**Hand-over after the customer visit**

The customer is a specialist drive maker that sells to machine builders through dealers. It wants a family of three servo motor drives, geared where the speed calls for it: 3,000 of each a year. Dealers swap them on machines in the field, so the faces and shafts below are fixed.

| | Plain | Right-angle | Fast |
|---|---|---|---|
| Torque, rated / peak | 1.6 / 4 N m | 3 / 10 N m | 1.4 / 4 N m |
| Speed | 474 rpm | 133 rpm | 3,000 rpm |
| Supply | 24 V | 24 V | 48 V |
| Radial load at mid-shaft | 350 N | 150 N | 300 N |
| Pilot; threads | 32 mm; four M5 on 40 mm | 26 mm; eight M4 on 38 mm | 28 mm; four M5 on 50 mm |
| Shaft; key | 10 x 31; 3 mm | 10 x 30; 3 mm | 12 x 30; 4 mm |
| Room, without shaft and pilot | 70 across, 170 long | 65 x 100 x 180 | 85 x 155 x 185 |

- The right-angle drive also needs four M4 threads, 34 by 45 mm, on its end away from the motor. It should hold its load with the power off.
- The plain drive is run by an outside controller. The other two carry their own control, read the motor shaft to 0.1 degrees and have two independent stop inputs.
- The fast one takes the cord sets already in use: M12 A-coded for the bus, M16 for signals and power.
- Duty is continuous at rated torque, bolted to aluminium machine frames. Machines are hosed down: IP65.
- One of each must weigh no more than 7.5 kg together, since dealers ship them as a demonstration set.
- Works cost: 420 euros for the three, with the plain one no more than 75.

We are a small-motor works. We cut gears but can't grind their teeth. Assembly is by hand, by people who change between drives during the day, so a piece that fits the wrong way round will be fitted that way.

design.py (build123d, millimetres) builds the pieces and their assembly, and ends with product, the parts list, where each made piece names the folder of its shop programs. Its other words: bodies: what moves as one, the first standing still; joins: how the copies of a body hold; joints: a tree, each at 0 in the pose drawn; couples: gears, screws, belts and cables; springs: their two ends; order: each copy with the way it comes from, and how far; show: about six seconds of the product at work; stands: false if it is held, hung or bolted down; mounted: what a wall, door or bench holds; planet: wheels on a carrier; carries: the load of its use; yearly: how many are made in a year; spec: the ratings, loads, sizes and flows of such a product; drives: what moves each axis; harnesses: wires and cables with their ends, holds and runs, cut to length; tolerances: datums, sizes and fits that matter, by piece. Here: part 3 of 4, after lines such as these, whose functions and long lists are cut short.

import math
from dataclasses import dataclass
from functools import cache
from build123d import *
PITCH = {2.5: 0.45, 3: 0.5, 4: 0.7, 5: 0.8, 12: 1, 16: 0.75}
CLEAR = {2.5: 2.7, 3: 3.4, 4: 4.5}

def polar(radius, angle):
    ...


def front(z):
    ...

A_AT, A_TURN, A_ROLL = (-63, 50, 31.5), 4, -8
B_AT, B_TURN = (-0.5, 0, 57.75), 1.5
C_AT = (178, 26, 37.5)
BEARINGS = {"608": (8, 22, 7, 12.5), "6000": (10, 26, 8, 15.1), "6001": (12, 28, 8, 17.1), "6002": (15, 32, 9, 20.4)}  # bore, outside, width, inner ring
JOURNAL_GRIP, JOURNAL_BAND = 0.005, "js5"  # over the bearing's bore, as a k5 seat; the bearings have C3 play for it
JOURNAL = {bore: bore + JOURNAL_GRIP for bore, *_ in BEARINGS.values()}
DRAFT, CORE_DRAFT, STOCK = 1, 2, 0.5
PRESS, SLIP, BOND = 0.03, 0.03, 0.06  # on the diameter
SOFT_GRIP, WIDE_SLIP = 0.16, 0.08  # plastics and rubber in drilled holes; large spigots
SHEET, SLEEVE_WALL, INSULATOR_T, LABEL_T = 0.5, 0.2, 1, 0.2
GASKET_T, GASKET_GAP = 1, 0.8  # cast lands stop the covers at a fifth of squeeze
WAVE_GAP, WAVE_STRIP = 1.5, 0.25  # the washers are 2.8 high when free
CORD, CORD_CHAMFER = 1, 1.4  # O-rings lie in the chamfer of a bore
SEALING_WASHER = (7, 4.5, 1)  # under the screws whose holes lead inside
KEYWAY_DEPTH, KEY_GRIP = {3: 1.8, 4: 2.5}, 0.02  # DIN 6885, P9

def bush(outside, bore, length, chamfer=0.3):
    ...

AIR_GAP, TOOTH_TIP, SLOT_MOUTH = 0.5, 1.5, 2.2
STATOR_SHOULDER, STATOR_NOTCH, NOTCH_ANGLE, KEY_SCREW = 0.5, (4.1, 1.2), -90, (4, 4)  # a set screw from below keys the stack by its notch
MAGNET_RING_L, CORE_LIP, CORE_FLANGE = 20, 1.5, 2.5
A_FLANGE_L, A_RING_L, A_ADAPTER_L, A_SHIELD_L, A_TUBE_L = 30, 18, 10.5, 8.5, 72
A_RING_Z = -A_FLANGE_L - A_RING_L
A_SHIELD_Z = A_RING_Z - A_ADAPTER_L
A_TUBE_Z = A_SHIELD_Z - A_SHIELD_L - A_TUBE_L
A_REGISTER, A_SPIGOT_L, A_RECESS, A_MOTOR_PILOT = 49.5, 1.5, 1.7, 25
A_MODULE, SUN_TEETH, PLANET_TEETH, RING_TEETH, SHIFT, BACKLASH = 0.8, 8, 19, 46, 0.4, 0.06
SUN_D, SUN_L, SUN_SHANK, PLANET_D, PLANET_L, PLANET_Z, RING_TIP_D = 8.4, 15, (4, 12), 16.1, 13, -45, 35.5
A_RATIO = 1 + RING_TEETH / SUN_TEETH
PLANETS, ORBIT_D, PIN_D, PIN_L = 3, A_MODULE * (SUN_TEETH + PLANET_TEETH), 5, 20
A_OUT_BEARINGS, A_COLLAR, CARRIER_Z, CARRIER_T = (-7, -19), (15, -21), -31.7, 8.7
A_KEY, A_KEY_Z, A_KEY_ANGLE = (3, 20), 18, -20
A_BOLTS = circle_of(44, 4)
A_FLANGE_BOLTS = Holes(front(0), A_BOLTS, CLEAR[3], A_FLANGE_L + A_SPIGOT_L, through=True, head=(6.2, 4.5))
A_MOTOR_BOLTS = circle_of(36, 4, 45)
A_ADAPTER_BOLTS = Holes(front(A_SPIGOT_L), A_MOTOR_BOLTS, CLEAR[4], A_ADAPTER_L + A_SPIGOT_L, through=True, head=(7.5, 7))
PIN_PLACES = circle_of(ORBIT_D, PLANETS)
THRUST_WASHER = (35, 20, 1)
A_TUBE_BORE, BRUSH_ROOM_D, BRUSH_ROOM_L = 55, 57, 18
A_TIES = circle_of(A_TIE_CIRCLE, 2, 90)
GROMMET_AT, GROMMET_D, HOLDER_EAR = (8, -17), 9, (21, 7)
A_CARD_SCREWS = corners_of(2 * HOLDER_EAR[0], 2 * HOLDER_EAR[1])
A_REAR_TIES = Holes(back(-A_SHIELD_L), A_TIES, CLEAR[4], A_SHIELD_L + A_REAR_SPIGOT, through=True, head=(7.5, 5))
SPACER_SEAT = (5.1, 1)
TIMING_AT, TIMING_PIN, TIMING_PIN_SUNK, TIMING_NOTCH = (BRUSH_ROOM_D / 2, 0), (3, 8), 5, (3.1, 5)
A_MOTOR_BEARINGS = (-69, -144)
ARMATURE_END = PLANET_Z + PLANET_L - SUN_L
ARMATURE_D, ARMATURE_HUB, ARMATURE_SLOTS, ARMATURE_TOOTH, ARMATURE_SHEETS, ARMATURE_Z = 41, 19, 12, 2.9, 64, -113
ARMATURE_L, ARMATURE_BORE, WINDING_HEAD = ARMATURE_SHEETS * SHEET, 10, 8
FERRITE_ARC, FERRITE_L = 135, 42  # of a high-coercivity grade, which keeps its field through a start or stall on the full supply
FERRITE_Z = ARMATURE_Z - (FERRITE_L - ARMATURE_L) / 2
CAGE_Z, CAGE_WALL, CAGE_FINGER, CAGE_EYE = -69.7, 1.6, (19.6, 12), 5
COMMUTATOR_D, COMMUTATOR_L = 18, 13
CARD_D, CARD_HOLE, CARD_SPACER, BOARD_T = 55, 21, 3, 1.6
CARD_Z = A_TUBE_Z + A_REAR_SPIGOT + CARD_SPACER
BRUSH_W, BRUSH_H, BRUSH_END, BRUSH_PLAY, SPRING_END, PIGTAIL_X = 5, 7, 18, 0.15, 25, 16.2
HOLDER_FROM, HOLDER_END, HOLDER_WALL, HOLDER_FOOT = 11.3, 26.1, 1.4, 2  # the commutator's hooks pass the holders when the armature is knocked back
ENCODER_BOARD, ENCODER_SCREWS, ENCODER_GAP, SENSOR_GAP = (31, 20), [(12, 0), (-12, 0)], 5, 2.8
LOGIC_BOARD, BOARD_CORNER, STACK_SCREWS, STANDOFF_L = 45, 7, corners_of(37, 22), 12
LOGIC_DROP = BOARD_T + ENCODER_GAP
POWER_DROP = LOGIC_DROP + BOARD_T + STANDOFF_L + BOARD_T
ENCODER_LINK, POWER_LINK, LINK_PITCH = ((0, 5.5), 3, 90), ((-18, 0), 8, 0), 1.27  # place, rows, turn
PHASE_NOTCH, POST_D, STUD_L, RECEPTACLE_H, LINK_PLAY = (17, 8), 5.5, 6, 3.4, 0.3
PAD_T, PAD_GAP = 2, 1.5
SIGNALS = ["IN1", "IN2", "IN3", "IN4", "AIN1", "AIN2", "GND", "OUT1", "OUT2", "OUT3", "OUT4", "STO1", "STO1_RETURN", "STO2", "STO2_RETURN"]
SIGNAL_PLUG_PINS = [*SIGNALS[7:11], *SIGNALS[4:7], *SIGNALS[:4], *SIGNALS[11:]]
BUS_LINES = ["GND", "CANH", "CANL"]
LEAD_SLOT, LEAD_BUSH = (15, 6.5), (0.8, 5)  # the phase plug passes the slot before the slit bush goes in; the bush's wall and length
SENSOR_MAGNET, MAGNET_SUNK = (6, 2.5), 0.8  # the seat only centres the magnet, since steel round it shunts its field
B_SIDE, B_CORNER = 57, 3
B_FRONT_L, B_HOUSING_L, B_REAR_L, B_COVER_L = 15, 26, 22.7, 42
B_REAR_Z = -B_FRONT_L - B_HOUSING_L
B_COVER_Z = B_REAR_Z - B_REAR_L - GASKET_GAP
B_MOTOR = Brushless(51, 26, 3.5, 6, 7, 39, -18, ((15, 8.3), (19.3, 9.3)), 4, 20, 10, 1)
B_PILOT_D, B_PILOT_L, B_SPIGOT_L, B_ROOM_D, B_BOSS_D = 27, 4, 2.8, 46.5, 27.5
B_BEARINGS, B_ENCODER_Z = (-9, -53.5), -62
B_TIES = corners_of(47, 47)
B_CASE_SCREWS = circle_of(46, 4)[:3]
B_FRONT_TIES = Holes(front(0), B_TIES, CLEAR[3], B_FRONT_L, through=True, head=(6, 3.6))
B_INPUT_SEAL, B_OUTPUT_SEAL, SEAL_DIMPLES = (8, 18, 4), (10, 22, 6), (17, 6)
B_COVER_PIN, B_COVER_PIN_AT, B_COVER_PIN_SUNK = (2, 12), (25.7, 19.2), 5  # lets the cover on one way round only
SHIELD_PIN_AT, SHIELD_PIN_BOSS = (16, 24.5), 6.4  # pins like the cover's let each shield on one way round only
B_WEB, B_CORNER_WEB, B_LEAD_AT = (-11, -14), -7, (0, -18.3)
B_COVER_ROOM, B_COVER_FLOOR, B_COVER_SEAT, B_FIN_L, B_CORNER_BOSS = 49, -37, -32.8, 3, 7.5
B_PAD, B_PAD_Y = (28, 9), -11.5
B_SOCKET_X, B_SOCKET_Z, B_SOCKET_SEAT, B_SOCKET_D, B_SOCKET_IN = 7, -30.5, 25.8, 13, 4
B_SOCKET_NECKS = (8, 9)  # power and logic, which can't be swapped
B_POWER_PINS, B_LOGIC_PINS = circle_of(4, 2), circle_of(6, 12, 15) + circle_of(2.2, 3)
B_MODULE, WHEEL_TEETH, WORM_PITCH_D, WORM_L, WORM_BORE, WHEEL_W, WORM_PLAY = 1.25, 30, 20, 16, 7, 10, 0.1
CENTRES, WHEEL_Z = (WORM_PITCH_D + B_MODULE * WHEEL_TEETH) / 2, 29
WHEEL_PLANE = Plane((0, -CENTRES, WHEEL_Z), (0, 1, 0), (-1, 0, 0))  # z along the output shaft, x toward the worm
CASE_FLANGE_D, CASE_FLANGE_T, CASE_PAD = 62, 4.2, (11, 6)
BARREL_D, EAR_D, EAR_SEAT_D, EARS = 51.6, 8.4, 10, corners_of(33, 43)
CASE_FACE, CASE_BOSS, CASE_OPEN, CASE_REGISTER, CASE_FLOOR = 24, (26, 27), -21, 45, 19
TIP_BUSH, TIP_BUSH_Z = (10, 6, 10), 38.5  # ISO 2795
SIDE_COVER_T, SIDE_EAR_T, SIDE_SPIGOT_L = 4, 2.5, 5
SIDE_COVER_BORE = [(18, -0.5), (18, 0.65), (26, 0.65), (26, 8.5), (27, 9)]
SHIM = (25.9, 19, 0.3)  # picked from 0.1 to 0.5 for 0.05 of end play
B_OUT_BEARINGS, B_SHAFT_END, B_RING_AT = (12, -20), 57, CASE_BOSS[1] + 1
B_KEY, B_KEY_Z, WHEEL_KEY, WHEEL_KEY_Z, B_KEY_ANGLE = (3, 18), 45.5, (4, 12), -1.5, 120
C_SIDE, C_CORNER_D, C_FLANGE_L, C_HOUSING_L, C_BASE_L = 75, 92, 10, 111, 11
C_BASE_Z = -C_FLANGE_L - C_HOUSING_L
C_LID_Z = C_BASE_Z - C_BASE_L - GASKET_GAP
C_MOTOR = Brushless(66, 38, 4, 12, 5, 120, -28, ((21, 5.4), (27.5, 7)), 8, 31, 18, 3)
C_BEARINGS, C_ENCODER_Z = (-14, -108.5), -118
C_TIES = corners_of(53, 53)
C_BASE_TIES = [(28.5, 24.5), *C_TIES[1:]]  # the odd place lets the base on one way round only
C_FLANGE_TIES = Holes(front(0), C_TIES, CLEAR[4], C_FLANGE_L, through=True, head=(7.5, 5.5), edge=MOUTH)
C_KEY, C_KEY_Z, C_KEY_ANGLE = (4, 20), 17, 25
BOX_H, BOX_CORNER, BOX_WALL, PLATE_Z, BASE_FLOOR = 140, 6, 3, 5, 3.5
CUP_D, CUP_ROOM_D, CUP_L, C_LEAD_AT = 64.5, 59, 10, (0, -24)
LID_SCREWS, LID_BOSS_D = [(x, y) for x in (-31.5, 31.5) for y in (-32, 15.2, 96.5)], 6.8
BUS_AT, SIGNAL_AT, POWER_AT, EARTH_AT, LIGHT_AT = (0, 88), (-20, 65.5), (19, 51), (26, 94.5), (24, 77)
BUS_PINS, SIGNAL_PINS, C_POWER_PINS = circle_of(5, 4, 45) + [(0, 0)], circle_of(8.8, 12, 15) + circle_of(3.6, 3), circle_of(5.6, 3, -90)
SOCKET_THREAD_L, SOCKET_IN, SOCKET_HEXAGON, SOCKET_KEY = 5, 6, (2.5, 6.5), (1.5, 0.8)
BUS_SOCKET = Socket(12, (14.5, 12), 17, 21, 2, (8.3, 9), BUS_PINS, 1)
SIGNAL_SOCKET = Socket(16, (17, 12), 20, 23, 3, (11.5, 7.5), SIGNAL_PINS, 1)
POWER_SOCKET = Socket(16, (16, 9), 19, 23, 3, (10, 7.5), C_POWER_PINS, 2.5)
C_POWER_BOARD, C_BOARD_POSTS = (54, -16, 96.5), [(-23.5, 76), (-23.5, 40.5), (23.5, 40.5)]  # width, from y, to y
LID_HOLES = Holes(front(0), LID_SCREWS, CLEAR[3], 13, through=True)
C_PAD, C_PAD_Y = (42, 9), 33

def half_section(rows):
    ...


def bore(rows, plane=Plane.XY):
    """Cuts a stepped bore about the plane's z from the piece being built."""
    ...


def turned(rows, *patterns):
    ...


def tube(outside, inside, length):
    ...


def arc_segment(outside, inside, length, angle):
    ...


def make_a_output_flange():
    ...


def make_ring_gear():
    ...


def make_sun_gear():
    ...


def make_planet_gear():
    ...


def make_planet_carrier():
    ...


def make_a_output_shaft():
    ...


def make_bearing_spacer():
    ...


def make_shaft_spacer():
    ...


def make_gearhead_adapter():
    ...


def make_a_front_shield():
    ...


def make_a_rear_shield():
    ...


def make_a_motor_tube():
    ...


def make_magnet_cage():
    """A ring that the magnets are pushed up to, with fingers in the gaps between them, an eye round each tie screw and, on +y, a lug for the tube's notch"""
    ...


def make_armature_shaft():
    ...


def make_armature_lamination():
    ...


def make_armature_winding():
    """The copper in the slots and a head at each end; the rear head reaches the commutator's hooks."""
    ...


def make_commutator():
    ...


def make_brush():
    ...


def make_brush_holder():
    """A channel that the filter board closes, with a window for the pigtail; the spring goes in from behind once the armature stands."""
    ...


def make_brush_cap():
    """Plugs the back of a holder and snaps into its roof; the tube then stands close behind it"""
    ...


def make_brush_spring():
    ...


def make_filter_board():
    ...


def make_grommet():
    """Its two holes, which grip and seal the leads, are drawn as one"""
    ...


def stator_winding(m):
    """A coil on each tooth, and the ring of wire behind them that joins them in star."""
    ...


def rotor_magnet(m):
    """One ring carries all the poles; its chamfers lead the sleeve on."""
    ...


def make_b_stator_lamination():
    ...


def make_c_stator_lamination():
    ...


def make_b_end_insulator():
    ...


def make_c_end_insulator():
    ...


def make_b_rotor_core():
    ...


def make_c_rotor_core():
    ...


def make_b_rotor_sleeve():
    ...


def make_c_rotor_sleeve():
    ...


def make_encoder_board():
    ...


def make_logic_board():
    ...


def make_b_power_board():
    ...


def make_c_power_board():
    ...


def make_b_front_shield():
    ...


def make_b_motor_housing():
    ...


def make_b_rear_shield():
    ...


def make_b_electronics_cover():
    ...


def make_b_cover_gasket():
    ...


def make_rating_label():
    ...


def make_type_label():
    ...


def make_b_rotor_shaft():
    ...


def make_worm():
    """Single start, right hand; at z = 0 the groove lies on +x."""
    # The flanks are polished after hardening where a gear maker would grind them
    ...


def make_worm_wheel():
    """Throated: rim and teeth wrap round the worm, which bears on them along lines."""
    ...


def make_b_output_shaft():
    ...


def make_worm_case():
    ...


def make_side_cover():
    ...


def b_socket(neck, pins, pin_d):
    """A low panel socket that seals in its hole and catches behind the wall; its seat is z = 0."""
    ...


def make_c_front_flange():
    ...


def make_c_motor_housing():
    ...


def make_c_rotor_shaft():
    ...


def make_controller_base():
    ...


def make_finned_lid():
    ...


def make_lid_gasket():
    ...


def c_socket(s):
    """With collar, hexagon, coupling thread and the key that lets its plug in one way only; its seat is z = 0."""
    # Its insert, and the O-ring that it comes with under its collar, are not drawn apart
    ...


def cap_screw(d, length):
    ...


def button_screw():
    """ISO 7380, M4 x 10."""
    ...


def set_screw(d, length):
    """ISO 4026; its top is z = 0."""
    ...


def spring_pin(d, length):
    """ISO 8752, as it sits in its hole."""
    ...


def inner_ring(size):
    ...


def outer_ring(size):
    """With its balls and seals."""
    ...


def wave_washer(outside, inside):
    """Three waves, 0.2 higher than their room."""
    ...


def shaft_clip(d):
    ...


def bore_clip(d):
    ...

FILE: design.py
def parallel_key(key):
    """DIN 6885 A, standing on the floor of its keyway at x = 0."""
    with BuildPart() as piece:
        with BuildSketch(Plane.YZ):
            SlotOverall(key[1], key[0], rotation=90)
        extrude(amount=key[0])
    return piece.part


def lip_seal(shaft, outside, width):
    """Its closed face is on top."""
    return turned([(shaft + 0.6, width), (outside + 0.1, width, 0.3), (outside + 0.1, 0, 0.3), (outside - 2, 0), (outside - 2, width - 1.2),
                   (shaft + 2.4, width - 1.2), (shaft + 2.4, 0.4), (shaft + 0.6, 0.4), (shaft - 0.2, 1)])


def output_seal():
    """B's, with the dimples in its outer face."""
    with BuildPart() as piece:
        add(lip_seal(*B_OUTPUT_SEAL))
        with Locations((0, 0, B_OUTPUT_SEAL[2])), PolarLocations(SEAL_DIMPLES[0] / 2, SEAL_DIMPLES[1], 20):
            Cylinder(0.6, 0.6, mode=Mode.SUBTRACT)
    return piece.part


def make_lead_bush():
    wall, length = LEAD_BUSH
    with BuildPart() as piece:
        for z, height, more, mode in ((0, 1, 0.8, Mode.ADD), (1, length - 2, SOFT_GRIP, Mode.ADD), (length - 1, 1, 0.8, Mode.ADD), (0, length, -2 * wall, Mode.SUBTRACT)):
            with BuildSketch(front(z)):
                SlotOverall(LEAD_SLOT[0] + more, LEAD_SLOT[1] + more)
            extrude(amount=height, mode=mode)
    return piece.part


def make_standoff():
    with BuildPart() as piece:
        with BuildSketch():
            RegularPolygon(2.25, 6, major_radius=False)
        extrude(amount=STANDOFF_L)
        revolve(half_section([(0, 0), (2.5, 0), (2.5, -STUD_L, 0.3), (0, -STUD_L)]), Axis.Z)
        bore([(2.5, STANDOFF_L - 6), (2.5, STANDOFF_L)])
    return piece.part


def link_half(rows, height, male):
    """Header or receptacle of a board-to-board connector, standing on its board."""
    with BuildPart() as piece:
        height -= LINK_PLAY * male
        Box(3.4, rows * LINK_PITCH + 0.4, height, align=(Align.CENTER, Align.CENTER, Align.MIN))
        with BuildSketch(front(height)), GridLocations(LINK_PITCH, LINK_PITCH, 2, rows):
            Rectangle(0.4, 0.4)
        extrude(amount=2.3 if male else -2.4, mode=Mode.ADD if male else Mode.SUBTRACT)
    return piece.part


def thermal_pad(size):
    with BuildPart() as piece:
        with BuildSketch():
            RectangleRounded(*size, 2)
        extrude(amount=-PAD_T)
    return piece.part


# ======================================================================== assembly

A = Location(A_AT, (90, A_TURN, A_ROLL))
B = Location(B_AT, (90, B_TURN, 0))
C = Location(C_AT, (90, 0, 0))
W = B * WHEEL_PLANE.location
FLIP, UPRIGHT = Rot(0, 180, 0), Rot(-90, 0, 0)
PLANET_ANGLES = [360 * k / PLANETS for k in range(PLANETS)]
COMMUTATOR_Z = ARMATURE_Z - WINDING_HEAD - COMMUTATOR_L
BRUSH_Z = CARD_Z + BOARD_T
B_STACK_Z, C_STACK_Z = B_MOTOR.top - B_MOTOR.length, C_MOTOR.top - C_MOTOR.length
STACKS = [B * Pos(0, 0, B_ENCODER_Z), C * Pos(0, 0, C_ENCODER_Z)]
STANDOFFS = [STACKS[0] * Pos(*p) for p in STACK_SCREWS] + [STACKS[1] * Pos(*p) for p in STACK_SCREWS + C_BOARD_POSTS]
B_SOCKETS = [B * Pos(x, B_SOCKET_SEAT, B_COVER_Z + B_SOCKET_Z) * UPRIGHT for x in (-B_SOCKET_X, B_SOCKET_X)]
C_SOCKETS = {place: C * Pos(*place, C_BASE_Z + PLATE_Z) for place in (BUS_AT, SIGNAL_AT, POWER_AT)}
A_TIE_SEATS = [A * Pos(*p, A_TUBE_Z - A_SHIELD_L + A_REAR_TIES.head[1]) * FLIP for p in A_TIES]
BASE_SCREW_SEATS = [C * Pos(*p, C_BASE_Z - BASE_FLOOR) * FLIP for p in C_BASE_TIES]
SEAL_SEAT = 0.41 * CORD
O_RINGS = {"Side cover": CASE_REGISTER, "Pilot": B_PILOT_D, "B front": B_MOTOR.neck, "B housing": B_MOTOR.outside, "C front": C_MOTOR.neck, "C housing": C_MOTOR.outside}
KEY_SCREWS = [frame * Pos(0, STATOR_NOTCH[1] - m.outside / 2 - KEY_SCREW[1], m.top - m.length / 2) * Rot(90, 0, 0) for frame, m in ((B, B_MOTOR), (C, C_MOTOR))]


def at(z, place=(0, 0), turn=0):
    return Location((*place, z), (0, 0, turn))


if __name__ == "__main__":
    planet, ferrite = make_planet_gear(), arc_segment(A_TUBE_BORE - BOND, ARMATURE_D + 2 * AIR_GAP, FERRITE_L, FERRITE_ARC)
    armature_sheet, b_sheet, c_sheet = make_armature_lamination(), make_b_stator_lamination(), make_c_stator_lamination()
    brush, holder, spring, cap = make_brush(), make_brush_holder(), make_brush_spring(), make_brush_cap()
    b_insulator, c_insulator, b_magnet, c_magnet = make_b_end_insulator(), make_c_end_insulator(), rotor_magnet(B_MOTOR), rotor_magnet(C_MOTOR)
    encoder_board, logic_board, standoff = make_encoder_board(), make_logic_board(), make_standoff()
    cords = {name: Solid.make_torus(d / 2 + SEAL_SEAT, CORD / 2) for name, d in O_RINGS.items()}
    pin = turned([(0, PIN_L), (PIN_D, PIN_L, 0.7), (PIN_D, 0, 0.7), (0, 0)])
    plug = turned([(0, 0), (A_FLANGE_BOLTS.head[0] + SOFT_GRIP, 0), (A_FLANGE_BOLTS.head[0] + SOFT_GRIP, -1.5, 0.3), (0, -1.5)])

    sensor_magnet = turned([(0, SENSOR_MAGNET[1]), (*SENSOR_MAGNET, 0.2), (SENSOR_MAGNET[0], 0, 0.2), (0, 0)])
    light_guide = turned([(0, 0.6), (3.2, 0.6, 0.4), (3.2, 0), (2.45, 0), (2.45, -BOX_WALL), (2.6, -BOX_WALL - 0.1), (2.4, -5), (2.4, -19, 0.3), (0, -19)])
    lead_bush = make_lead_bush()
    card_spacer, shaft_spacer, sealing_washer = tube(5, CLEAR[2.5], CARD_SPACER + SPACER_SEAT[1]), make_shaft_spacer(), tube(*SEALING_WASHER)

    assembly = Compound(children=[
        A * make_a_output_flange(),  # A output flange-1
        A * at(A_RING_Z) * make_ring_gear(),  # Ring gear-1
        A * at(A_RING_Z) * make_gearhead_adapter(),  # Gearhead adapter-1
        A * at(0, turn=A_KEY_ANGLE) * make_a_output_shaft(),  # A output shaft-1
        A * at(A_KEY_Z, turn=A_KEY_ANGLE) * Pos(5 - KEYWAY_DEPTH[3], 0) * parallel_key(A_KEY),  # A output key-1
        A * at(CARRIER_Z) * make_planet_carrier(),  # Planet carrier-1
        *[A * at(PLANET_Z, p) * pin for p in PIN_PLACES],  # Planet pin
        *[A * at(PLANET_Z, polar(ORBIT_D / 2, a), a * (1 + SUN_TEETH / PLANET_TEETH)) * planet for a in PLANET_ANGLES],  # Planet gear
        A * at(ARMATURE_END) * make_sun_gear(),  # Sun gear-1
        A * at(A_RING_Z + A_SPIGOT_L) * tube(*THRUST_WASHER),  # Thrust washer-1
        *[A * at(z) * inner_ring("6001") for z in A_OUT_BEARINGS],  # Bearing 6001 inner ring
        *[A * at(z) * outer_ring("6001") for z in A_OUT_BEARINGS],  # Bearing 6001 outer ring
        A * at(A_OUT_BEARINGS[1] + 8) * make_bearing_spacer(),  # Bearing spacer-1
        *[place * shaft_spacer for place in (A * at(A_OUT_BEARINGS[1] + 8), W * at(B_OUT_BEARINGS[1] + 8))],  # Shaft spacer
        A * at(A_OUT_BEARINGS[1]) * FLIP * bore_clip(28),  # A bore circlip-1
        A * at(1) * shaft_clip(12),  # A shaft circlip-1
        *[A * at(-A_FLANGE_BOLTS.head[1], p) * cap_screw(3, 50) for p in A_BOLTS],  # Gearhead screw
        *[A * at(0, p) * plug for p in A_BOLTS],  # Sealing plug
        *[A * at(A_RING_Z + A_SPIGOT_L - A_ADAPTER_BOLTS.head[1], p) * cap_screw(4, 12) for p in A_MOTOR_BOLTS],  # Adapter screw
        A * at(A_SHIELD_Z) * make_a_front_shield(),  # A front shield-1
        A * at(A_TUBE_Z) * make_a_motor_tube(),  # A motor tube-1
        A * at(A_TUBE_Z) * make_a_rear_shield(),  # A rear shield-1
        *[seat * at(SEALING_WASHER[2]) * cap_screw(4, 80) for seat in A_TIE_SEATS],  # A tie screw
        *[seat * sealing_washer for seat in A_TIE_SEATS + BASE_SCREW_SEATS],  # Sealing washer
        *[A * at(FERRITE_Z, turn=a) * ferrite for a in (0, 180)],  # A stator magnet
        A * at(CAGE_Z, turn=-90) * make_magnet_cage(),  # Magnet cage-1
        A * at(A_TUBE_Z - TIMING_PIN_SUNK, TIMING_AT) * spring_pin(*TIMING_PIN),  # Timing pin-1
        A * at(ARMATURE_END) * make_armature_shaft(),  # Armature shaft-1
        *[A * at(ARMATURE_Z + k * SHEET) * armature_sheet for k in range(ARMATURE_SHEETS)],  # Armature lamination
        A * at(ARMATURE_Z) * make_armature_winding(),  # Armature winding-1
        A * at(COMMUTATOR_Z) * make_commutator(),  # Commutator-1
        *[place * inner_ring("608") for place in [A * at(z) for z in A_MOTOR_BEARINGS] + [B * at(z) for z in B_BEARINGS]],  # Bearing 608 inner ring
        *[place * outer_ring("608") for place in [A * at(z) for z in A_MOTOR_BEARINGS] + [B * at(z) for z in B_BEARINGS]],  # Bearing 608 outer ring
        *[place * at(-WAVE_GAP) * wave_washer(21.7, 17.5) for place in (A * at(A_MOTOR_BEARINGS[1]), B * at(B_BEARINGS[1]))],  # Small wave washer
        *[A * at(CARD_Z - CARD_SPACER - SPACER_SEAT[1], p) * card_spacer for p in A_CARD_SCREWS],  # Board spacer
        A * at(CARD_Z) * make_filter_board(),  # Filter board-1
        *[A * at(BRUSH_Z, turn=a) * brush for a in (0, 180)],  # Carbon brush
        *[A * at(BRUSH_Z, turn=a) * Location((BRUSH_END, 0, BRUSH_H / 2), (0, 90, 0)) * spring for a in (0, 180)],  # Brush spring
        *[A * at(BRUSH_Z, turn=a) * holder for a in (0, 180)],  # Brush holder
        *[A * at(BRUSH_Z, turn=a) * Rot(90, 0, 0) * cap for a in (0, 180)],  # Brush cap
        *[A * at(BRUSH_Z + HOLDER_FOOT, p) * cap_screw(2.5, 12) for p in A_CARD_SCREWS],  # Holder screw
        A * at(A_TUBE_Z - A_SHIELD_L, GROMMET_AT) * make_grommet(),  # Grommet-1

        B * make_worm_case(),  # Worm case-1
        W * at(CASE_OPEN) * make_side_cover(),  # Side cover-1
        W * at(CASE_OPEN + SIDE_COVER_BORE[2][1]) * tube(*SHIM),  # Shim-1
        B * at(SEAL_SEAT) * cords["Pilot"],  # Pilot O-ring-1
        W * at(CASE_OPEN + SEAL_SEAT) * cords["Side cover"],  # Side cover O-ring-1
        *[W * at(CASE_OPEN - SIDE_EAR_T, p) * FLIP * button_screw() for p in EARS],  # Side cover screw
        *[B * at(CASE_PAD[1], p) * cap_screw(4, 12) for p in B_CASE_SCREWS],  # Case screw
        W * at(0, turn=B_KEY_ANGLE) * make_b_output_shaft(),  # B output shaft-1
        W * at(0, turn=B_KEY_ANGLE) * make_worm_wheel(),  # Worm wheel-1
        W * at(WHEEL_KEY_Z, turn=B_KEY_ANGLE) * Pos(6 - KEYWAY_DEPTH[4], 0) * parallel_key(WHEEL_KEY),  # Wheel key-1
        W * at(B_KEY_Z, turn=B_KEY_ANGLE) * Pos(5 - KEYWAY_DEPTH[3], 0) * parallel_key(B_KEY),  # B output key-1
        W * at(B_RING_AT, turn=B_KEY_ANGLE) * shaft_clip(10),  # B output circlip-1
        *[W * at(z) * inner_ring("6000") for z in B_OUT_BEARINGS],  # Bearing 6000 inner ring
        *[W * at(z) * outer_ring("6000") for z in B_OUT_BEARINGS],  # Bearing 6000 outer ring
        W * at(CASE_BOSS[1] - B_OUTPUT_SEAL[2]) * output_seal(),  # B output seal-1
        B * at(WHEEL_Z, turn=-90) * make_worm(),  # Worm-1
        B * at(TIP_BUSH_Z) * turned(bush(*TIP_BUSH)),  # Worm tip bush-1
        B * at(B_PILOT_L) * FLIP * lip_seal(*B_INPUT_SEAL),  # B input seal-1
        B * make_b_front_shield(),  # B front shield-1
        B * at(B_REAR_Z) * make_b_motor_housing(),  # B motor housing-1
        B * at(B_REAR_Z) * make_b_rear_shield(),  # B rear shield-1
        B * at(-B_FRONT_L - SEAL_SEAT) * cords["B front"],  # B front O-ring-1
        B * at(B_REAR_Z + SEAL_SEAT) * cords["B housing"],  # B housing O-ring-1
        *[B * at(-B_FRONT_TIES.head[1], p) * cap_screw(3, 50) for p in B_TIES],  # B tie screw
        *[B * at(B_STACK_Z + k * SHEET) * b_sheet for k in range(B_MOTOR.sheets)],  # B stator lamination
        *[place * b_insulator for place in (B * at(B_MOTOR.top), B * at(B_STACK_Z) * FLIP)],  # B end insulator
        B * at(B_STACK_Z) * stator_winding(B_MOTOR),  # B stator winding-1
        B * make_b_rotor_shaft(),  # B rotor shaft-1
        B * at(B_MOTOR.magnets_z) * make_b_rotor_core(),  # B rotor core-1
        B * at(B_MOTOR.magnets_z) * b_magnet,  # B rotor magnet-1
        B * at(B_MOTOR.magnets_z) * make_b_rotor_sleeve(),  # B rotor sleeve-1
        B * at(B_BEARINGS[0]) * FLIP * bore_clip(22),  # B bore circlip-1
        B * at(-2) * shaft_clip(8),  # B shaft circlip-1
        B * at(B_COVER_Z - (GASKET_T - GASKET_GAP) / 2) * make_b_cover_gasket(),  # B cover gasket-1
        B * at(B_COVER_Z) * make_b_electronics_cover(),  # B electronics cover-1
        B * at(B_REAR_Z - B_REAR_L + B_COVER_PIN_SUNK, B_COVER_PIN_AT) * FLIP * spring_pin(*B_COVER_PIN),  # Cover pin-1
        *[B * place * spring_pin(*B_COVER_PIN) for place in (at(B_COVER_PIN_SUNK - B_FRONT_L, SHIELD_PIN_AT) * FLIP, at(B_REAR_Z - B_COVER_PIN_SUNK, SHIELD_PIN_AT))],  # Shield pin
        *[B * at(B_COVER_Z + B_COVER_SEAT, p) * FLIP * cap_screw(3, 40) for p in B_TIES],  # B cover screw
        B_SOCKETS[0] * b_socket(B_SOCKET_NECKS[0], B_POWER_PINS, 2),  # B power socket-1
        B_SOCKETS[1] * b_socket(B_SOCKET_NECKS[1], B_LOGIC_PINS, 0.6),  # B logic socket-1
        STACKS[0] * at(-POWER_DROP) * make_b_power_board(),  # B power board-1
        STACKS[0] * at(-POWER_DROP, (0, B_PAD_Y)) * thermal_pad(B_PAD),  # B thermal pad-1
        B * at(-B_FRONT_L - B_HOUSING_L / 2, (0, B_SIDE / 2 - 0.3)) * UPRIGHT * make_rating_label(),  # Rating label-1
        B * at(B_REAR_Z + STOCK, (0, B_SIDE / 2)) * Rot(-0.6, 0, 0) * at(-9) * UPRIGHT * make_type_label(),  # Type label-1

        C * make_c_front_flange(),  # C front flange-1
        C * at(C_BASE_Z) * make_c_motor_housing(),  # C motor housing-1
        C * at(C_BASE_Z) * make_controller_base(),  # Controller base-1
        C * at(C_LID_Z - (GASKET_T - GASKET_GAP) / 2) * make_lid_gasket(),  # Lid gasket-1
        C * at(C_LID_Z) * make_finned_lid(),  # Finned lid-1
        C * at(-C_FLANGE_L - SEAL_SEAT) * cords["C front"],  # C front O-ring-1
        C * at(C_BASE_Z + SEAL_SEAT) * cords["C housing"],  # C housing O-ring-1
        *[C * at(-C_FLANGE_TIES.head[1], p) * cap_screw(4, 12) for p in C_TIES],  # C flange screw
        *[seat * at(SEALING_WASHER[2]) * cap_screw(4, 12) for seat in BASE_SCREW_SEATS],  # Base screw
        *[C * at(C_LID_Z - LID_HOLES.depth, p) * FLIP * cap_screw(3, 20) for p in LID_SCREWS],  # Lid screw
        *[C * at(C_STACK_Z + k * SHEET) * c_sheet for k in range(C_MOTOR.sheets)],  # C stator lamination
        *[place * c_insulator for place in (C * at(C_MOTOR.top), C * at(C_STACK_Z) * FLIP)],  # C end insulator
        C * at(C_STACK_Z) * stator_winding(C_MOTOR),  # C stator winding-1
        C * at(0, turn=C_KEY_ANGLE) * make_c_rotor_shaft(),  # C rotor shaft-1
        C * at(C_KEY_Z, turn=C_KEY_ANGLE) * Pos(6 - KEYWAY_DEPTH[4], 0) * parallel_key(C_KEY),  # C output key-1
        C * at(C_MOTOR.magnets_z) * make_c_rotor_core(),  # C rotor core-1
        *[C * at(C_MOTOR.top - (k + 1) * MAGNET_RING_L) * c_magnet for k in range(C_MOTOR.rings)],  # C rotor magnet
        C * at(C_MOTOR.magnets_z) * make_c_rotor_sleeve(),  # C rotor sleeve-1
        *[C * at(z) * inner_ring("6002") for z in C_BEARINGS],  # Bearing 6002 inner ring
        *[C * at(z) * outer_ring("6002") for z in C_BEARINGS],  # Bearing 6002 outer ring
        C * at(C_BEARINGS[1] - WAVE_GAP) * wave_washer(31.7, 26.5),  # Large wave washer-1
        C * at(C_BEARINGS[0]) * FLIP * bore_clip(32),  # C bore circlip-1
        C * at(-5) * shaft_clip(15),  # C shaft circlip-1
        C * at(-2.5) * lip_seal(15, 21, 3),  # C shaft seal-1
        C_SOCKETS[BUS_AT] * c_socket(BUS_SOCKET),  # Bus socket-1
        C_SOCKETS[SIGNAL_AT] * c_socket(SIGNAL_SOCKET),  # Signal socket-1
        C_SOCKETS[POWER_AT] * c_socket(POWER_SOCKET),  # C power socket-1
        C * at(C_BASE_Z + PLATE_Z, LIGHT_AT) * light_guide,  # Light guide-1
        STACKS[1] * at(-POWER_DROP) * make_c_power_board(),  # C power board-1
        STACKS[1] * at(-POWER_DROP, (0, C_PAD_Y)) * thermal_pad(C_PAD),  # C thermal pad-1

        *[place * lead_bush for place in (B * at(B_REAR_Z + B_WEB[1] - 1, B_LEAD_AT), C * at(C_BASE_Z + CUP_L - BOX_WALL - 1, C_LEAD_AT))],  # Lead bush
        *[place * set_screw(*KEY_SCREW) for place in KEY_SCREWS],  # Stator screw
        *[stack * at(SENSOR_GAP) * sensor_magnet for stack in STACKS],  # Encoder magnet
        *[stack * at(-BOARD_T) * encoder_board for stack in STACKS],  # Encoder board
        *[stack * at(-BOARD_T, p) * FLIP * cap_screw(2.5, 6) for stack in STACKS for p in ENCODER_SCREWS],  # Encoder screw
        *[stack * at(-BOARD_T, ENCODER_LINK[0], ENCODER_LINK[2]) * FLIP * link_half(ENCODER_LINK[1], RECEPTACLE_H, False) for stack in STACKS],  # Encoder receptacle
        *[stack * at(-LOGIC_DROP, ENCODER_LINK[0], ENCODER_LINK[2]) * link_half(ENCODER_LINK[1], ENCODER_GAP - RECEPTACLE_H, True) for stack in STACKS],  # Encoder header
        *[stack * at(-LOGIC_DROP) * FLIP * logic_board for stack in STACKS],  # Logic board
        *[stack * at(-LOGIC_DROP - BOARD_T, POWER_LINK[0]) * FLIP * link_half(POWER_LINK[1], RECEPTACLE_H, False) for stack in STACKS],  # Stack receptacle
        *[stack * at(BOARD_T - POWER_DROP, POWER_LINK[0]) * link_half(POWER_LINK[1], STANDOFF_L - RECEPTACLE_H, True) for stack in STACKS],  # Stack header
        *[place * at(-LOGIC_DROP - BOARD_T) * FLIP * standoff for place in STANDOFFS],  # Standoff
        *[place * at(-POWER_DROP) * FLIP * cap_screw(2.5, 6) for place in STANDOFFS],  # Board screw
    ])


# ======================================================================== product

def copies(name, last, first=1):
    return [f"{name}-{k}" for k in range(first, last + 1)]


def point(frame, x, y, z):
    return list((frame * Pos(x, y, z)).position)


def way(frame, x, y, z):
    return list((frame * Pos(x, y, z)).position - frame.position)


def put(names, frame=None, travel=0, side=(0, 0, 1), **more):
    """A step of the order; a negative travel comes from the rear."""
    step = {"put": [names] if isinstance(names, str) else names, **more}
    return step | ({"from": way(frame, *(math.copysign(1, travel) * v for v in side)), "travel": abs(travel)} if travel else {})


def group(name, *steps):
    return {"group": name, "steps": list(steps)}


def bearing(size, k):
    return [f"Bearing {size} inner ring-{k}", f"Bearing {size} outer ring-{k}"]


def seated(size, shaft, *numbers):
    """Inner rings are pressed on their journals; outer rings slide in H7 seats, between shoulders. The seats are drawn at their nominal size"""
    return [[bearing(size, k)[0], shaft, "press"] for k in numbers]


def journals(size, *places):
    """The band of a shaft's journal under each bearing that stands on one of these z."""
    d, _, width, _ = BEARINGS[size]
    return [{"at": [JOURNAL[d] / 2, 0, z + width / 2], "size": JOURNAL_BAND} for z in places]


def made(material, finish, *names, **more):
    return {name: {"folder": name.lower().replace(" ", "_"), "material": material, "finish": finish, **more} for name in names}


def bought(name, material, finish, **more):
    return {"bought": name, "material": material, "finish": finish, **more}


def thread(d, z0, z1, male=True):
    return {"male": male, "d": d, "pitch": PITCH[d], "from": [0, 0, z0], "to": [0, 0, z1]}


def brushless_joins(x, m, k):
    sheets, magnets = copies(f"{x} stator lamination", m.sheets), copies(f"{x} rotor magnet", m.rings)
    return [*[[sheet, f"{x} motor housing-1", "glue"] for sheet in sheets], *[[a, b, "glue"] for a, b in zip(sheets[1:], sheets)],
            [f"{x} end insulator-1", sheets[-1], "glue"], [f"{x} end insulator-2", sheets[0], "glue"],
            *[[f"{x} stator winding-1", insulator, "glue"] for insulator in copies(f"{x} end insulator", 2)],
            [f"{x} rotor core-1", f"{x} rotor shaft-1", "press"], *[[magnet, f"{x} rotor core-1", "glue"] for magnet in magnets],
            *[[f"{x} rotor sleeve-1", magnet, "glue"] for magnet in magnets], [f"Encoder magnet-{k}", f"{x} rotor shaft-1", "glue"],
            [f"{x} shaft circlip-1", f"{x} rotor shaft-1", "snap"], [f"{x} thermal pad-1", f"{x} power board-1", "glue"],
            [f"Encoder receptacle-{k}", f"Encoder board-{k}", "solder"], [f"Encoder header-{k}", f"Logic board-{k}", "solder"],
            [f"Stack receptacle-{k}", f"Logic board-{k}", "solder"], [f"Stack header-{k}", f"{x} power board-1", "solder"]]


def rotor_copies(x, m, k):
    return [f"{x} rotor shaft-1", f"{x} rotor core-1", *copies(f"{x} rotor magnet", m.rings), f"{x} rotor sleeve-1", f"Encoder magnet-{k}", f"{x} shaft circlip-1"]


def pack(name, sheets, frame):
    """The sheets are stacked as they leave the die, on a mandrel with a key, and baked into one pack."""
    first, *others = copies(f"{name} lamination", sheets)
    return group(f"{name} pack", put(first), *[put(sheet, frame, 10) for sheet in others])


def stator_group(x, m, frame, k):
    return group(f"{x} stator", pack(f"{x} stator", m.sheets, frame), put(f"@{x} stator pack"), put(f"{x} end insulator-1", frame, 10), put(f"{x} end insulator-2", frame, -10),
                 put(f"{x} stator winding-1", in_place="wound"), put(f"{x} motor housing-1", frame, 2 * m.length), put(f"Stator screw-{k}", frame, -10, (0, 1, 0)))


def rotor_group(x, m, frame):
    """The rings are bonded on unmagnetised; the rotor is balanced and then magnetised as a whole."""
    return group(f"{x} rotor", put(f"{x} rotor shaft-1"), put(f"{x} rotor core-1", frame, -m.length - 40),
                 *[put(ring, frame, -m.length - 35) for ring in copies(f"{x} rotor magnet", m.rings)], put(f"{x} rotor sleeve-1", frame, -m.length - 35))


def board_steps(x, frame, k, first, last):
    return [group(f"{x} encoder", put(f"Encoder board-{k}"), put(f"Encoder receptacle-{k}", frame, -10)), put(f"@{x} encoder", frame, -30),
            put(copies("Encoder screw", 2 * k, 2 * k - 1), frame, -30),
            group(f"{x} logic", put(f"Logic board-{k}"), put(f"Encoder header-{k}", frame, 10), put(f"Stack receptacle-{k}", frame, -10)), put(f"@{x} logic", frame, -30),
            put(copies("Standoff", last, first), frame, -30),
            group(f"{x} power", put(f"{x} power board-1"), put(f"Stack header-{k}", frame, 15)), put(f"@{x} power", frame, -30),
            put(copies("Board screw", last, first), frame, -30), put(f"{x} thermal pad-1", frame, -20)]


def hinge(name, frame, place=(0, 0, 0), on="frame"):
    return {"name": name, "type": "hinge", "on": on, "moves": name, "at": point(frame, *place), "axis": way(frame, 0, 0, 1)}


def key_side(angle):
    return (*polar(1, angle), 0)


def leads(copy, frame, place, out, pins, by="lead"):
    """Wires that leave a unit; pins are measured from place in the given frame."""
    return {"on": copy, "by": by, "at": point(frame, *place), "out": way(frame, *out),
            "pins": {str(k): point(frame, *(Vector(place) + pin)) for k, pin in enumerate(pins, 1)}}


def harness(name, after, unit, board, ref, run, wires, holds=None, **plug):
    """wires are rows of net, the unit's pin, the board's pin, size and colour, amps."""
    return {"name": name, "after": after, "ends": {"unit": unit, "board": {"board": board, "ref": ref, **plug}}, "holds": holds or {}, "runs": [["board", *run, "unit"]],
            "wires": [[net, f"unit.{a}", f"board.{b}", wire, amps] for net, a, b, wire, amps in wires]}


def phases(x, m, frame, size, pitch, amps, run):
    radius, z = m.lead_ring
    winding = leads(f"{x} stator winding-1", frame, (0, -radius, m.top - m.length + z), (0, 0, -1), [(k * pitch, 0, 0) for k in (-1, 0, 1)])
    return harness(f"{x} phases", f"@{x} power", winding, f"{x} power board-1", "J2", run,
                   [(net, k, k, f"{size} PTFE {colour}", amps) for k, (net, colour) in enumerate((("MOTOR_U", "yellow"), ("PHASE_V", "green"), ("MOTOR_W", "blue")), 1)])


def led_by(frame, *points):
    return [point(frame, *p) for p in points]


SIGNAL_WIRES = [(net, k, SIGNAL_PLUG_PINS.index(net) + 1, f"AWG28 PTFE {colour}", 0.05)
                for k, (net, colour) in enumerate(zip(SIGNALS, "brown blue white green pink yellow black grey red violet orange white brown yellow green".split()), 1)]
A_OUTLET_Z = A_TUBE_Z - A_SHIELD_L

# Rails. A: 24 V, 5 A from an outside controller, through the leads, the filter board's chokes and the pigtails to the brushes.
# B: 24 V, 4.2 A at the orange socket, 14 A for seconds, fused at 15 A. C: 48 V, 11 A at the M16 power socket, 26 A for seconds, fused at 25 A.
# In B and C the power board makes 12 V, 0.2 A for its gate drivers and the logic board, which makes 3.3 V, 0.1 A for itself and the encoder.
# Supply and phase leads end in keyed plugs on the power board; encoder, logic and power board are joined by board-to-board connectors.
# Inputs, outputs and the two isolated stop channels come by the signal harness: one channel cuts the gate drivers' supply, the other shuts them down.
# C's CAN bus has a harness of its own, and B leaves that plug empty.
# All rails are extra-low voltage. A's fuse, and the clamp that takes the braking energy of all three, belong to the user's supply.
# A's leads are half a metre long and are drawn cut short
HARNESSES = [
    harness("A leads", "Filter board-1", {"by": "open", "at": point(A, *GROMMET_AT, A_OUTLET_Z - 45), "out": way(A, 0, 0, 1)}, "Filter board-1", "J1", [13, "grommet", 47],
            [("LEAD_1", 1, 1, "AWG18 silicone red", 5), ("LEAD_2", 2, 2, "AWG18 silicone black", 5)],
            {"grommet": {"by": "Grommet-1", "at": point(A, *GROMMET_AT, A_OUTLET_Z), "along": way(A, 0, 0, 1)}}),
    *[harness(f"Pigtail {k}", "Holder screw-4", leads(f"Carbon brush-{k}", A, (side * PIGTAIL_X, side * BRUSH_W / 2, BRUSH_Z + BRUSH_H - 1.5), (0, side, 0), [(0, 0, 0)]),
              "Filter board-1", f"J{k + 1}", [11], [(f"BRUSH_{k}", 1, 1, "AWG20 PTFE brown", 5)]) for k, side in ((1, 1), (2, -1))],
    phases("B", B_MOTOR, B, "AWG18", 3.5, 4.2, [19]),
    harness("B supply", "B cover gasket-1", leads("B power socket-1", B_SOCKETS[0], (0, 0, -B_SOCKET_IN), (0, 0, -1), B_POWER_PINS), "B power board-1", "J1",
            [65, *led_by(B, (19, 10, -92), (8, 5, -98), (-5, 8, -97))],
            [("VIN", 1, 2, "AWG16 PTFE red", 4.2), ("GND", 2, 1, "AWG16 PTFE black", 4.2)], fitted_in_place=True),
    harness("B signals", "B cover gasket-1", leads("B logic socket-1", B_SOCKETS[1], (0, 0, -B_SOCKET_IN), (0, 0, -1), B_LOGIC_PINS), "Logic board-1", "J2",
            [90, *led_by(B, (4.5, 20, -85), (2, 17, -92), (-8, 9, -92.5), (-8, 0, -98), (4, 0, -98), (7, 10, -95))], SIGNAL_WIRES),
    phases("C", C_MOTOR, C, "AWG16", 3.5, 11, [66, *led_by(C, (*C_LEAD_AT, -130))]),
    harness("C supply", "@C power", leads("C power socket-1", C_SOCKETS[POWER_AT], (0, 0, -SOCKET_IN), (0, 0, -1), C_POWER_PINS), "C power board-1", "J1",
            [62, *led_by(C, (17, 87, -137), (15, 70, -130))],
            [("VIN", 2, 2, "AWG12 PTFE red", 11), ("GND", 3, 1, "AWG12 PTFE black", 11)], fitted_in_place=True),
    harness("C signals", "@C logic", leads("Signal socket-1", C_SOCKETS[SIGNAL_AT], (0, 0, -SOCKET_IN), (0, 0, -1), SIGNAL_PINS), "Logic board-2", "J2",
            [70, *led_by(C, (2, 30, -135), (-14, 55, -133))], SIGNAL_WIRES),
    harness("C bus", "@C logic", leads("Bus socket-1", C_SOCKETS[BUS_AT], (0, 0, -SOCKET_IN), (0, 0, -1), BUS_PINS), "Logic board-2", "J3",
            [85, *led_by(C, (-9, 32, -131), (-3, 60, -127))],
            [(net, k + 2, k, f"AWG28 PTFE {colour}", 0.05) for k, (net, colour) in enumerate(zip(BUS_LINES, ("black", "white", "blue")), 1)]),
]

DARK = "#35322f paint"
product = {
    "name": "Servo motor drives: planetary gearmotor, worm gearmotor and direct servo",
    "yearly": 3000,
    "pieces": {
        **made("aluminium 6061-T6", "aluminium", "A output flange", "Gearhead adapter", "A front shield", "A rear shield", "C front flange"),
        **made("aluminium A380", "aluminium", "Worm case", "Side cover", "Controller base", "Finned lid"),
        **made("aluminium A380", DARK, "B front shield", "B rear shield", "B electronics cover"),
        **made("aluminium 6063-T6", "#2a2826 paint", "B motor housing"),
        **made("aluminium 6063-T6", "black paint", "C motor housing"),
        **made("mild steel S235", "black paint", "A motor tube"),
        **made("alloy steel 42CrMo4", "blackened steel", "Ring gear"),
        **made("alloy steel 42CrMo4", "steel", "A output shaft", "Armature shaft", "Planet carrier", "B rotor shaft", "B output shaft", "C rotor shaft"),
        **made("case-hardening steel 16MnCr5", "steel", "Sun gear", "Planet gear", "Worm"),
        **made("free-cutting steel 11SMnPb30", "steel", "Bearing spacer", "Shaft spacer", "B rotor core", "C rotor core"),
        **made("phosphor bronze", "bronze", "Worm wheel"),
        **made("electrical steel M400-50A", "steel", "Armature lamination", "B stator lamination", "C stator lamination"),
        **made("stainless steel 304", "stainless steel", "B rotor sleeve", "C rotor sleeve", "Brush spring"),
        **made("PA6-GF30 V0", "#e6dfc8 plastic", "B end insulator", "C end insulator", "Brush holder", "Brush cap", "Magnet cage"),
        **made("rubber NBR", "black rubber", "B cover gasket", "Lid gasket"),
        **made("PET", "#d4d2cc plastic", "Rating label", "Type label"),
        **made("FR4", "green plastic", "Filter board", "Encoder board", "Logic board", "B power board", "C power board"),
        **{f"Bearing {size} {ring} ring": {"bought": f"BEARING {size}", "finish": finish}
           for size in BEARINGS for ring, finish in (("inner", "steel"), ("outer", "blackened steel"))},
        **{name: {"bought": "ISO4762 M4x12", "finish": "zinc steel"} for name in ("Adapter screw", "Case screw", "C flange screw", "Base screw")},
        "Side cover screw": {"bought": "ISO7380 M4x10", "finish": "zinc steel"},
        **{name: {"bought": "ISO4762 M2.5x6"} for name in ("Encoder screw", "Board screw")},
        "Gearhead screw": {"bought": "ISO4762 M3x50"},
        "A tie screw": {"bought": "ISO4762 M4x80"},
        "Holder screw": {"bought": "ISO4762 M2.5x12"},
        "B tie screw": {"bought": "ISO4762 M3x50", "finish": "zinc steel"},
        "B cover screw": {"bought": "ISO4762 M3x40"},
        "Stator screw": {"bought": "ISO4026 M4x4"},
        **{name: bought(f"spring pin ISO 8752 {d}x{length}", "spring steel", "blackened steel") for name, (d, length) in (("Timing pin", TIMING_PIN), ("Cover pin", B_COVER_PIN), ("Shield pin", B_COVER_PIN))},
        "Lid screw": {"bought": "ISO4762 M3x20"},
        **{name: bought(f"circlip {standard}", "spring steel", "blackened steel", flexible=True) for name, standard in (
            ("A shaft circlip", "DIN 471 12x1"), ("B shaft circlip", "DIN 471 8x0.8"), ("B output circlip", "DIN 471 10x1"), ("C shaft circlip", "AV 15x1, inverted lugs"),
            ("A bore circlip", "DIN 472 28x1.2"), ("B bore circlip", "DIN 472 22x1"), ("C bore circlip", "DIN 472 32x1.2"))},
        **{name: bought(f"parallel key DIN 6885 A {w}x{w}x{length}", "steel C45", "steel") for name, (w, length) in (
            ("A output key", A_KEY), ("B output key", B_KEY), ("Wheel key", WHEEL_KEY), ("C output key", C_KEY))},
        **{f"{name} O-ring": {"bought": f"ORING {d}x{CORD}", "material": "rubber FKM"} for name, d in O_RINGS.items()},
        "Planet pin": bought("hardened dowel pin ISO 8734 5m6x20, 60 HRC", "bearing steel 100Cr6", "steel"),

        "Thrust washer": bought("hardened thrust washer AS 2035", "spring steel", "steel"),
        "Shim": bought("shim ring DIN 988 19x26x0.3", "spring steel", "steel"),
        "Sealing washer": bought("bonded sealing washer 4.5 x 7 x 1, steel with an NBR lip", "mild steel S235", "zinc steel"),
        "Sealing plug": bought("ribbed sealing plug for a 6.2 counterbore", "LDPE", "black plastic"),
        "Small wave washer": bought("wave washer for a 22 mm bearing, 2.8 free, 30 N at 1.5", "spring steel", "steel", flexible=True),
        "Large wave washer": bought("wave washer for a 32 mm bearing, 2.8 free, 60 N at 1.5", "spring steel", "steel", flexible=True),
        "A stator magnet": bought("ferrite arc magnet Y28H-2, 55 x 42 x 42, 135 degrees", "ferrite", "#3c3c3e plastic", grams=76),
        "B rotor magnet": bought(f"NdFeB radial ring magnet N38SH, 24.5 x 20 x 20, {B_MOTOR.poles} poles", "NdFeB", "nickel", grams=23),
        "C rotor magnet": bought(f"NdFeB radial ring magnet N38SH, 36.5 x 31 x 20, {C_MOTOR.poles} poles", "NdFeB", "nickel", grams=43),
        "Encoder magnet": bought("NdFeB sensor magnet 6 x 2.5, magnetised across its diameter", "NdFeB", "nickel"),
        "Armature winding": bought("enamelled copper wire 0.71, class H, 12 coils of 24 turns in slot liners, varnished", "copper", "copper", grams=160),
        "B stator winding": bought("enamelled copper wire 0.8, class H, 6 coils of 32 turns in star, in slot liners, varnished", "copper", "copper", grams=65),
        "C stator winding": bought("enamelled copper wire 1.25, class H, 12 coils of 10 turns in star, in slot liners, varnished", "copper", "copper", grams=205),
        "Commutator": bought("hook commutator, 12 bars, 18 x 10 x 13", "copper", "copper", grams=13),
        "Carbon brush": bought("carbon brush 5 x 7 x 9 with pigtail", "graphite", "#2b2b2b plastic", grams=1),
        "Board spacer": bought("spacer 5 x 2.7 x 4", "brass C360", "brass"),
        "Grommet": bought("two-lead strain-relief grommet for a 9 mm hole", "rubber NBR", "black rubber"),
        "Lead bush": bought("slit oval cable bush for a 15 x 6.5 slot", "silicone", "black rubber"),
        "Worm tip bush": bought("oil-filled sintered bronze bush 6 x 10 x 10", "sintered bronze", "bronze"),
        "B output seal": bought("spring-loaded shaft seal 10 x 22 x 6", "rubber FKM", "#2f6472 plastic"),
        "B input seal": bought("spring-loaded shaft seal 8 x 18 x 4", "rubber FKM", "black rubber"),
        "C shaft seal": bought("shaft seal 15 x 21 x 3", "rubber NBR", "black rubber"),
        "B power socket": bought("sealed snap-in panel socket for an 8 mm hole, 2 pins of 2 mm, 32 V 20 A, IP65", "PBT-GF30 V0", "#f2601c plastic", grams=2),
        "B logic socket": bought("sealed snap-in panel socket for a 9 mm hole, 15 pins, 32 V 1 A, IP65", "PBT-GF30 V0", "#2f8fc4 plastic", grams=2),
        "Bus socket": bought("M12 panel socket, A-coded, 5 pins, IP67", "brass C360", "brass", grams=18, threads=[thread(BUS_SOCKET.thread, 0, -SOCKET_IN)]),
        "Signal socket": bought("M16 panel socket, keyed, 12 + 3 pins, IP67", "brass C360", "brass", grams=28, threads=[thread(SIGNAL_SOCKET.thread, 0, -SOCKET_IN)]),
        "C power socket": bought("M16 panel socket, keyed, 3 pins of 2.5 mm, 75 V 30 A, IP67", "brass C360", "brass", grams=26, threads=[thread(POWER_SOCKET.thread, 0, -SOCKET_IN)]),
        "Light guide": bought("snap-in light guide 2.5 x 19", "PC", "clear"),
        "B thermal pad": bought("thermal pad 28 x 9 x 2, soft, 3 W/mK", "silicone", "#8fa3b8 plastic"),
        "C thermal pad": bought("thermal pad 42 x 9 x 2, soft, 3 W/mK", "silicone", "#8fa3b8 plastic"),
        "Standoff": bought("hexagon standoff M2.5 x 12, male and female", "brass C360", "brass", threads=[thread(2.5, 0, -STUD_L), thread(2.5, STANDOFF_L, STANDOFF_L - 6, False)]),
        **{f"{name} {half}": bought(f"board-to-board {half} 2 x {rows}, 1.27 pitch", "brass C260", "black plastic")
           for name, rows in (("Encoder", ENCODER_LINK[1]), ("Stack", POWER_LINK[1])) for half in ("header", "receptacle")},
    },
    "bodies": {
        "frame": ["A output flange-1", "Worm case-1", "C front flange-1"],
        "A output": ["A output shaft-1", "A output key-1", "Planet carrier-1", "Shaft spacer-1", *copies("Planet pin", PLANETS), *copies("Bearing 6001 inner ring", 2), "A shaft circlip-1"],
        **{f"planet {k}": [f"Planet gear-{k}"] for k in range(1, PLANETS + 1)},
        "A armature": ["Armature shaft-1", "Sun gear-1", *copies("Armature lamination", ARMATURE_SHEETS), "Armature winding-1", "Commutator-1", *copies("Bearing 608 inner ring", 2)],
        "B output": ["B output shaft-1", "Worm wheel-1", "Shaft spacer-2", "Wheel key-1", "B output key-1", "B output circlip-1", *copies("Bearing 6000 inner ring", 2)],
        "B rotor": [*rotor_copies("B", B_MOTOR, 1), "Worm-1", *copies("Bearing 608 inner ring", 4, 3)],
        "C output": [*rotor_copies("C", C_MOTOR, 2), "C output key-1", *copies("Bearing 6002 inner ring", 2)],
    },
    # Every screw has thread lock, A's spigots have liquid sealant and both gearboxes are greased; none of this is drawn
    # On windings and between stator sheets "glue" is baked varnish; the commutator's "solder" is hot staking; the light guide snaps in on sealant
    "joins": [
        ["Planet carrier-1", "A output shaft-1", "press"], ["A output key-1", "A output shaft-1", "press"], ["Sun gear-1", "Armature shaft-1", "press"],
        *[[pin, "Planet carrier-1", "press"] for pin in copies("Planet pin", PLANETS)],
        *[[plug, "A output flange-1", "press"] for plug in copies("Sealing plug", 4)],
        ["A shaft circlip-1", "A output shaft-1", "snap"], ["A bore circlip-1", "A output flange-1", "snap"],
        *seated("6001", "A output shaft-1", 1, 2), *seated("608", "Armature shaft-1", 1), ["Bearing 608 inner ring-2", "Armature shaft-1", "glue"],
        *[[sheet, "Armature shaft-1", "press"] for sheet in copies("Armature lamination", ARMATURE_SHEETS)],
        ["Commutator-1", "Armature shaft-1", "press"], ["Armature winding-1", "Armature lamination-1", "glue"], ["Armature winding-1", "Commutator-1", "solder"],
        *[[magnet, "A motor tube-1", "glue"] for magnet in copies("A stator magnet", 2)], ["Grommet-1", "A rear shield-1", "snap"],
        ["Magnet cage-1", "A motor tube-1", "glue"], ["Timing pin-1", "A rear shield-1", "press"], *[[f"Brush cap-{k}", f"Brush holder-{k}", "snap"] for k in (1, 2)],

        *brushless_joins("B", B_MOTOR, 1), ["Worm-1", "B rotor shaft-1", "press"], ["Worm tip bush-1", "Worm case-1", "press"],
        *[[name, "B output shaft-1", "press"] for name in ("Worm wheel-1", "Wheel key-1", "B output key-1")],
        ["B output circlip-1", "B output shaft-1", "snap"], ["B bore circlip-1", "B front shield-1", "snap"],
        *seated("608", "B rotor shaft-1", 3, 4), *seated("6000", "B output shaft-1", 1, 2),
        ["B output seal-1", "Worm case-1", "press"], ["B input seal-1", "B front shield-1", "press"], ["Cover pin-1", "B rear shield-1", "press"],
        ["Shield pin-1", "B front shield-1", "press"], ["Shield pin-2", "B rear shield-1", "press"],
        ["B power socket-1", "B electronics cover-1", "snap"], ["B logic socket-1", "B electronics cover-1", "snap"],
        ["Lead bush-1", "B rear shield-1", "snap"], ["Rating label-1", "B motor housing-1", "glue"], ["Type label-1", "B rear shield-1", "glue"],

        *brushless_joins("C", C_MOTOR, 2), ["C output key-1", "C rotor shaft-1", "press"], ["C bore circlip-1", "C front flange-1", "snap"],
        *seated("6002", "C rotor shaft-1", 1, 2),
        ["C shaft seal-1", "C front flange-1", "press"], ["Light guide-1", "Controller base-1", "glue"], ["Lead bush-2", "Controller base-1", "snap"],
    ],
    "joints": [
        hinge("A output", A), hinge("A armature", A, (0, 0, ARMATURE_Z)),
        *[hinge(f"planet {k}", A, (*p, PLANET_Z + PLANET_L / 2), "A output") for k, p in enumerate(PIN_PLACES, 1)],
        hinge("B output", W), hinge("B rotor", B), hinge("C output", C),
    ],
    "couples": [
        {"follows": "A armature", "drive": "A output", "ratio": A_RATIO, "between": ["Sun gear-1", "Planet gear-1"], "planet": True},
        *[{"follows": f"planet {k}", "drive": "A output", "ratio": -RING_TEETH / PLANET_TEETH, "between": [f"Planet gear-{k}", "Ring gear-1"], "planet": True}
          for k in range(1, PLANETS + 1)],
        {"follows": "B rotor", "drive": "B output", "ratio": WHEEL_TEETH, "between": ["Worm-1", "Worm wheel-1"]},
    ],
    "springs": [{"copy": f"Brush spring-{k}", "from": ["frame", point(A, side * BRUSH_END, 0, BRUSH_Z + BRUSH_H / 2)],
                 "to": ["frame", point(A, side * SPRING_END, 0, BRUSH_Z + BRUSH_H / 2)]} for k, side in ((1, 1), (2, -1))],
    # A: 0.27 N m at 3,200 rpm, 6.75 to 1, 90%. B: 0.18 N m at 4,000 rpm, 30 to 1, 55%. C: 1.4 N m at 3,000 rpm, direct.
    # From rest B's worm passes only 37%, so its motor gives 0.9 N m (21 A in the winding) to start the peak load; the worm holds a load at rest only.
    # B loses 59 W at its rated point, which holds with its machined faces bolted to a 300 x 300 x 10 aluminium plate or a like frame (case 30 K over the room).
    # In free air it gives that torque for a third of the time; the power board's thermistor cuts the current back.
    "drives": [
        {"joint": "A output", "by": ["A stator magnet-1", "Armature winding-1"], "rated": 1.6, "peak": 4, "speed": 2840},
        {"joint": "B output", "by": ["B stator winding-1", "B rotor sleeve-1"], "rated": 3, "peak": 10, "speed": 800},
        {"joint": "C output", "by": ["C stator winding-1", "C rotor sleeve-1"], "rated": 1.4, "peak": 4, "speed": 18000},
    ],
    "harnesses": HARNESSES,
    "order": [
        put("C front flange-1"), put(bearing("6002", 1), C, -25), put("C bore circlip-1", C, -15),
        rotor_group("C", C_MOTOR, C), put("@C rotor", C, -60), put("C shaft circlip-1", C, 45), put("C shaft seal-1", C, 45),
        put(bearing("6002", 2), C, -20), put("Encoder magnet-2", C, -10),
        put("C front O-ring-1", C, -120), stator_group("C", C_MOTOR, C, 2), put("@C stator", C, -120), put(copies("C flange screw", 4), C, 25),
        group("C base", put("Controller base-1"), put("Large wave washer-1", C, 20), put("C housing O-ring-1", C, 30),
              put(["Bus socket-1", "Signal socket-1", "C power socket-1", "Light guide-1"], C, 30)),
        put("@C base", C, -40), put("Lead bush-2", C, -25), put(copies("Sealing washer", 6, 3), C, -20), put(copies("Base screw", 4), C, -30),
        *board_steps("C", C, 2, 5, len(STANDOFFS)),
        put("Lid gasket-1", C, -40), put("Finned lid-1", C, -45), put(copies("Lid screw", 6), C, -45), put("C output key-1", C, 10, key_side(C_KEY_ANGLE)),
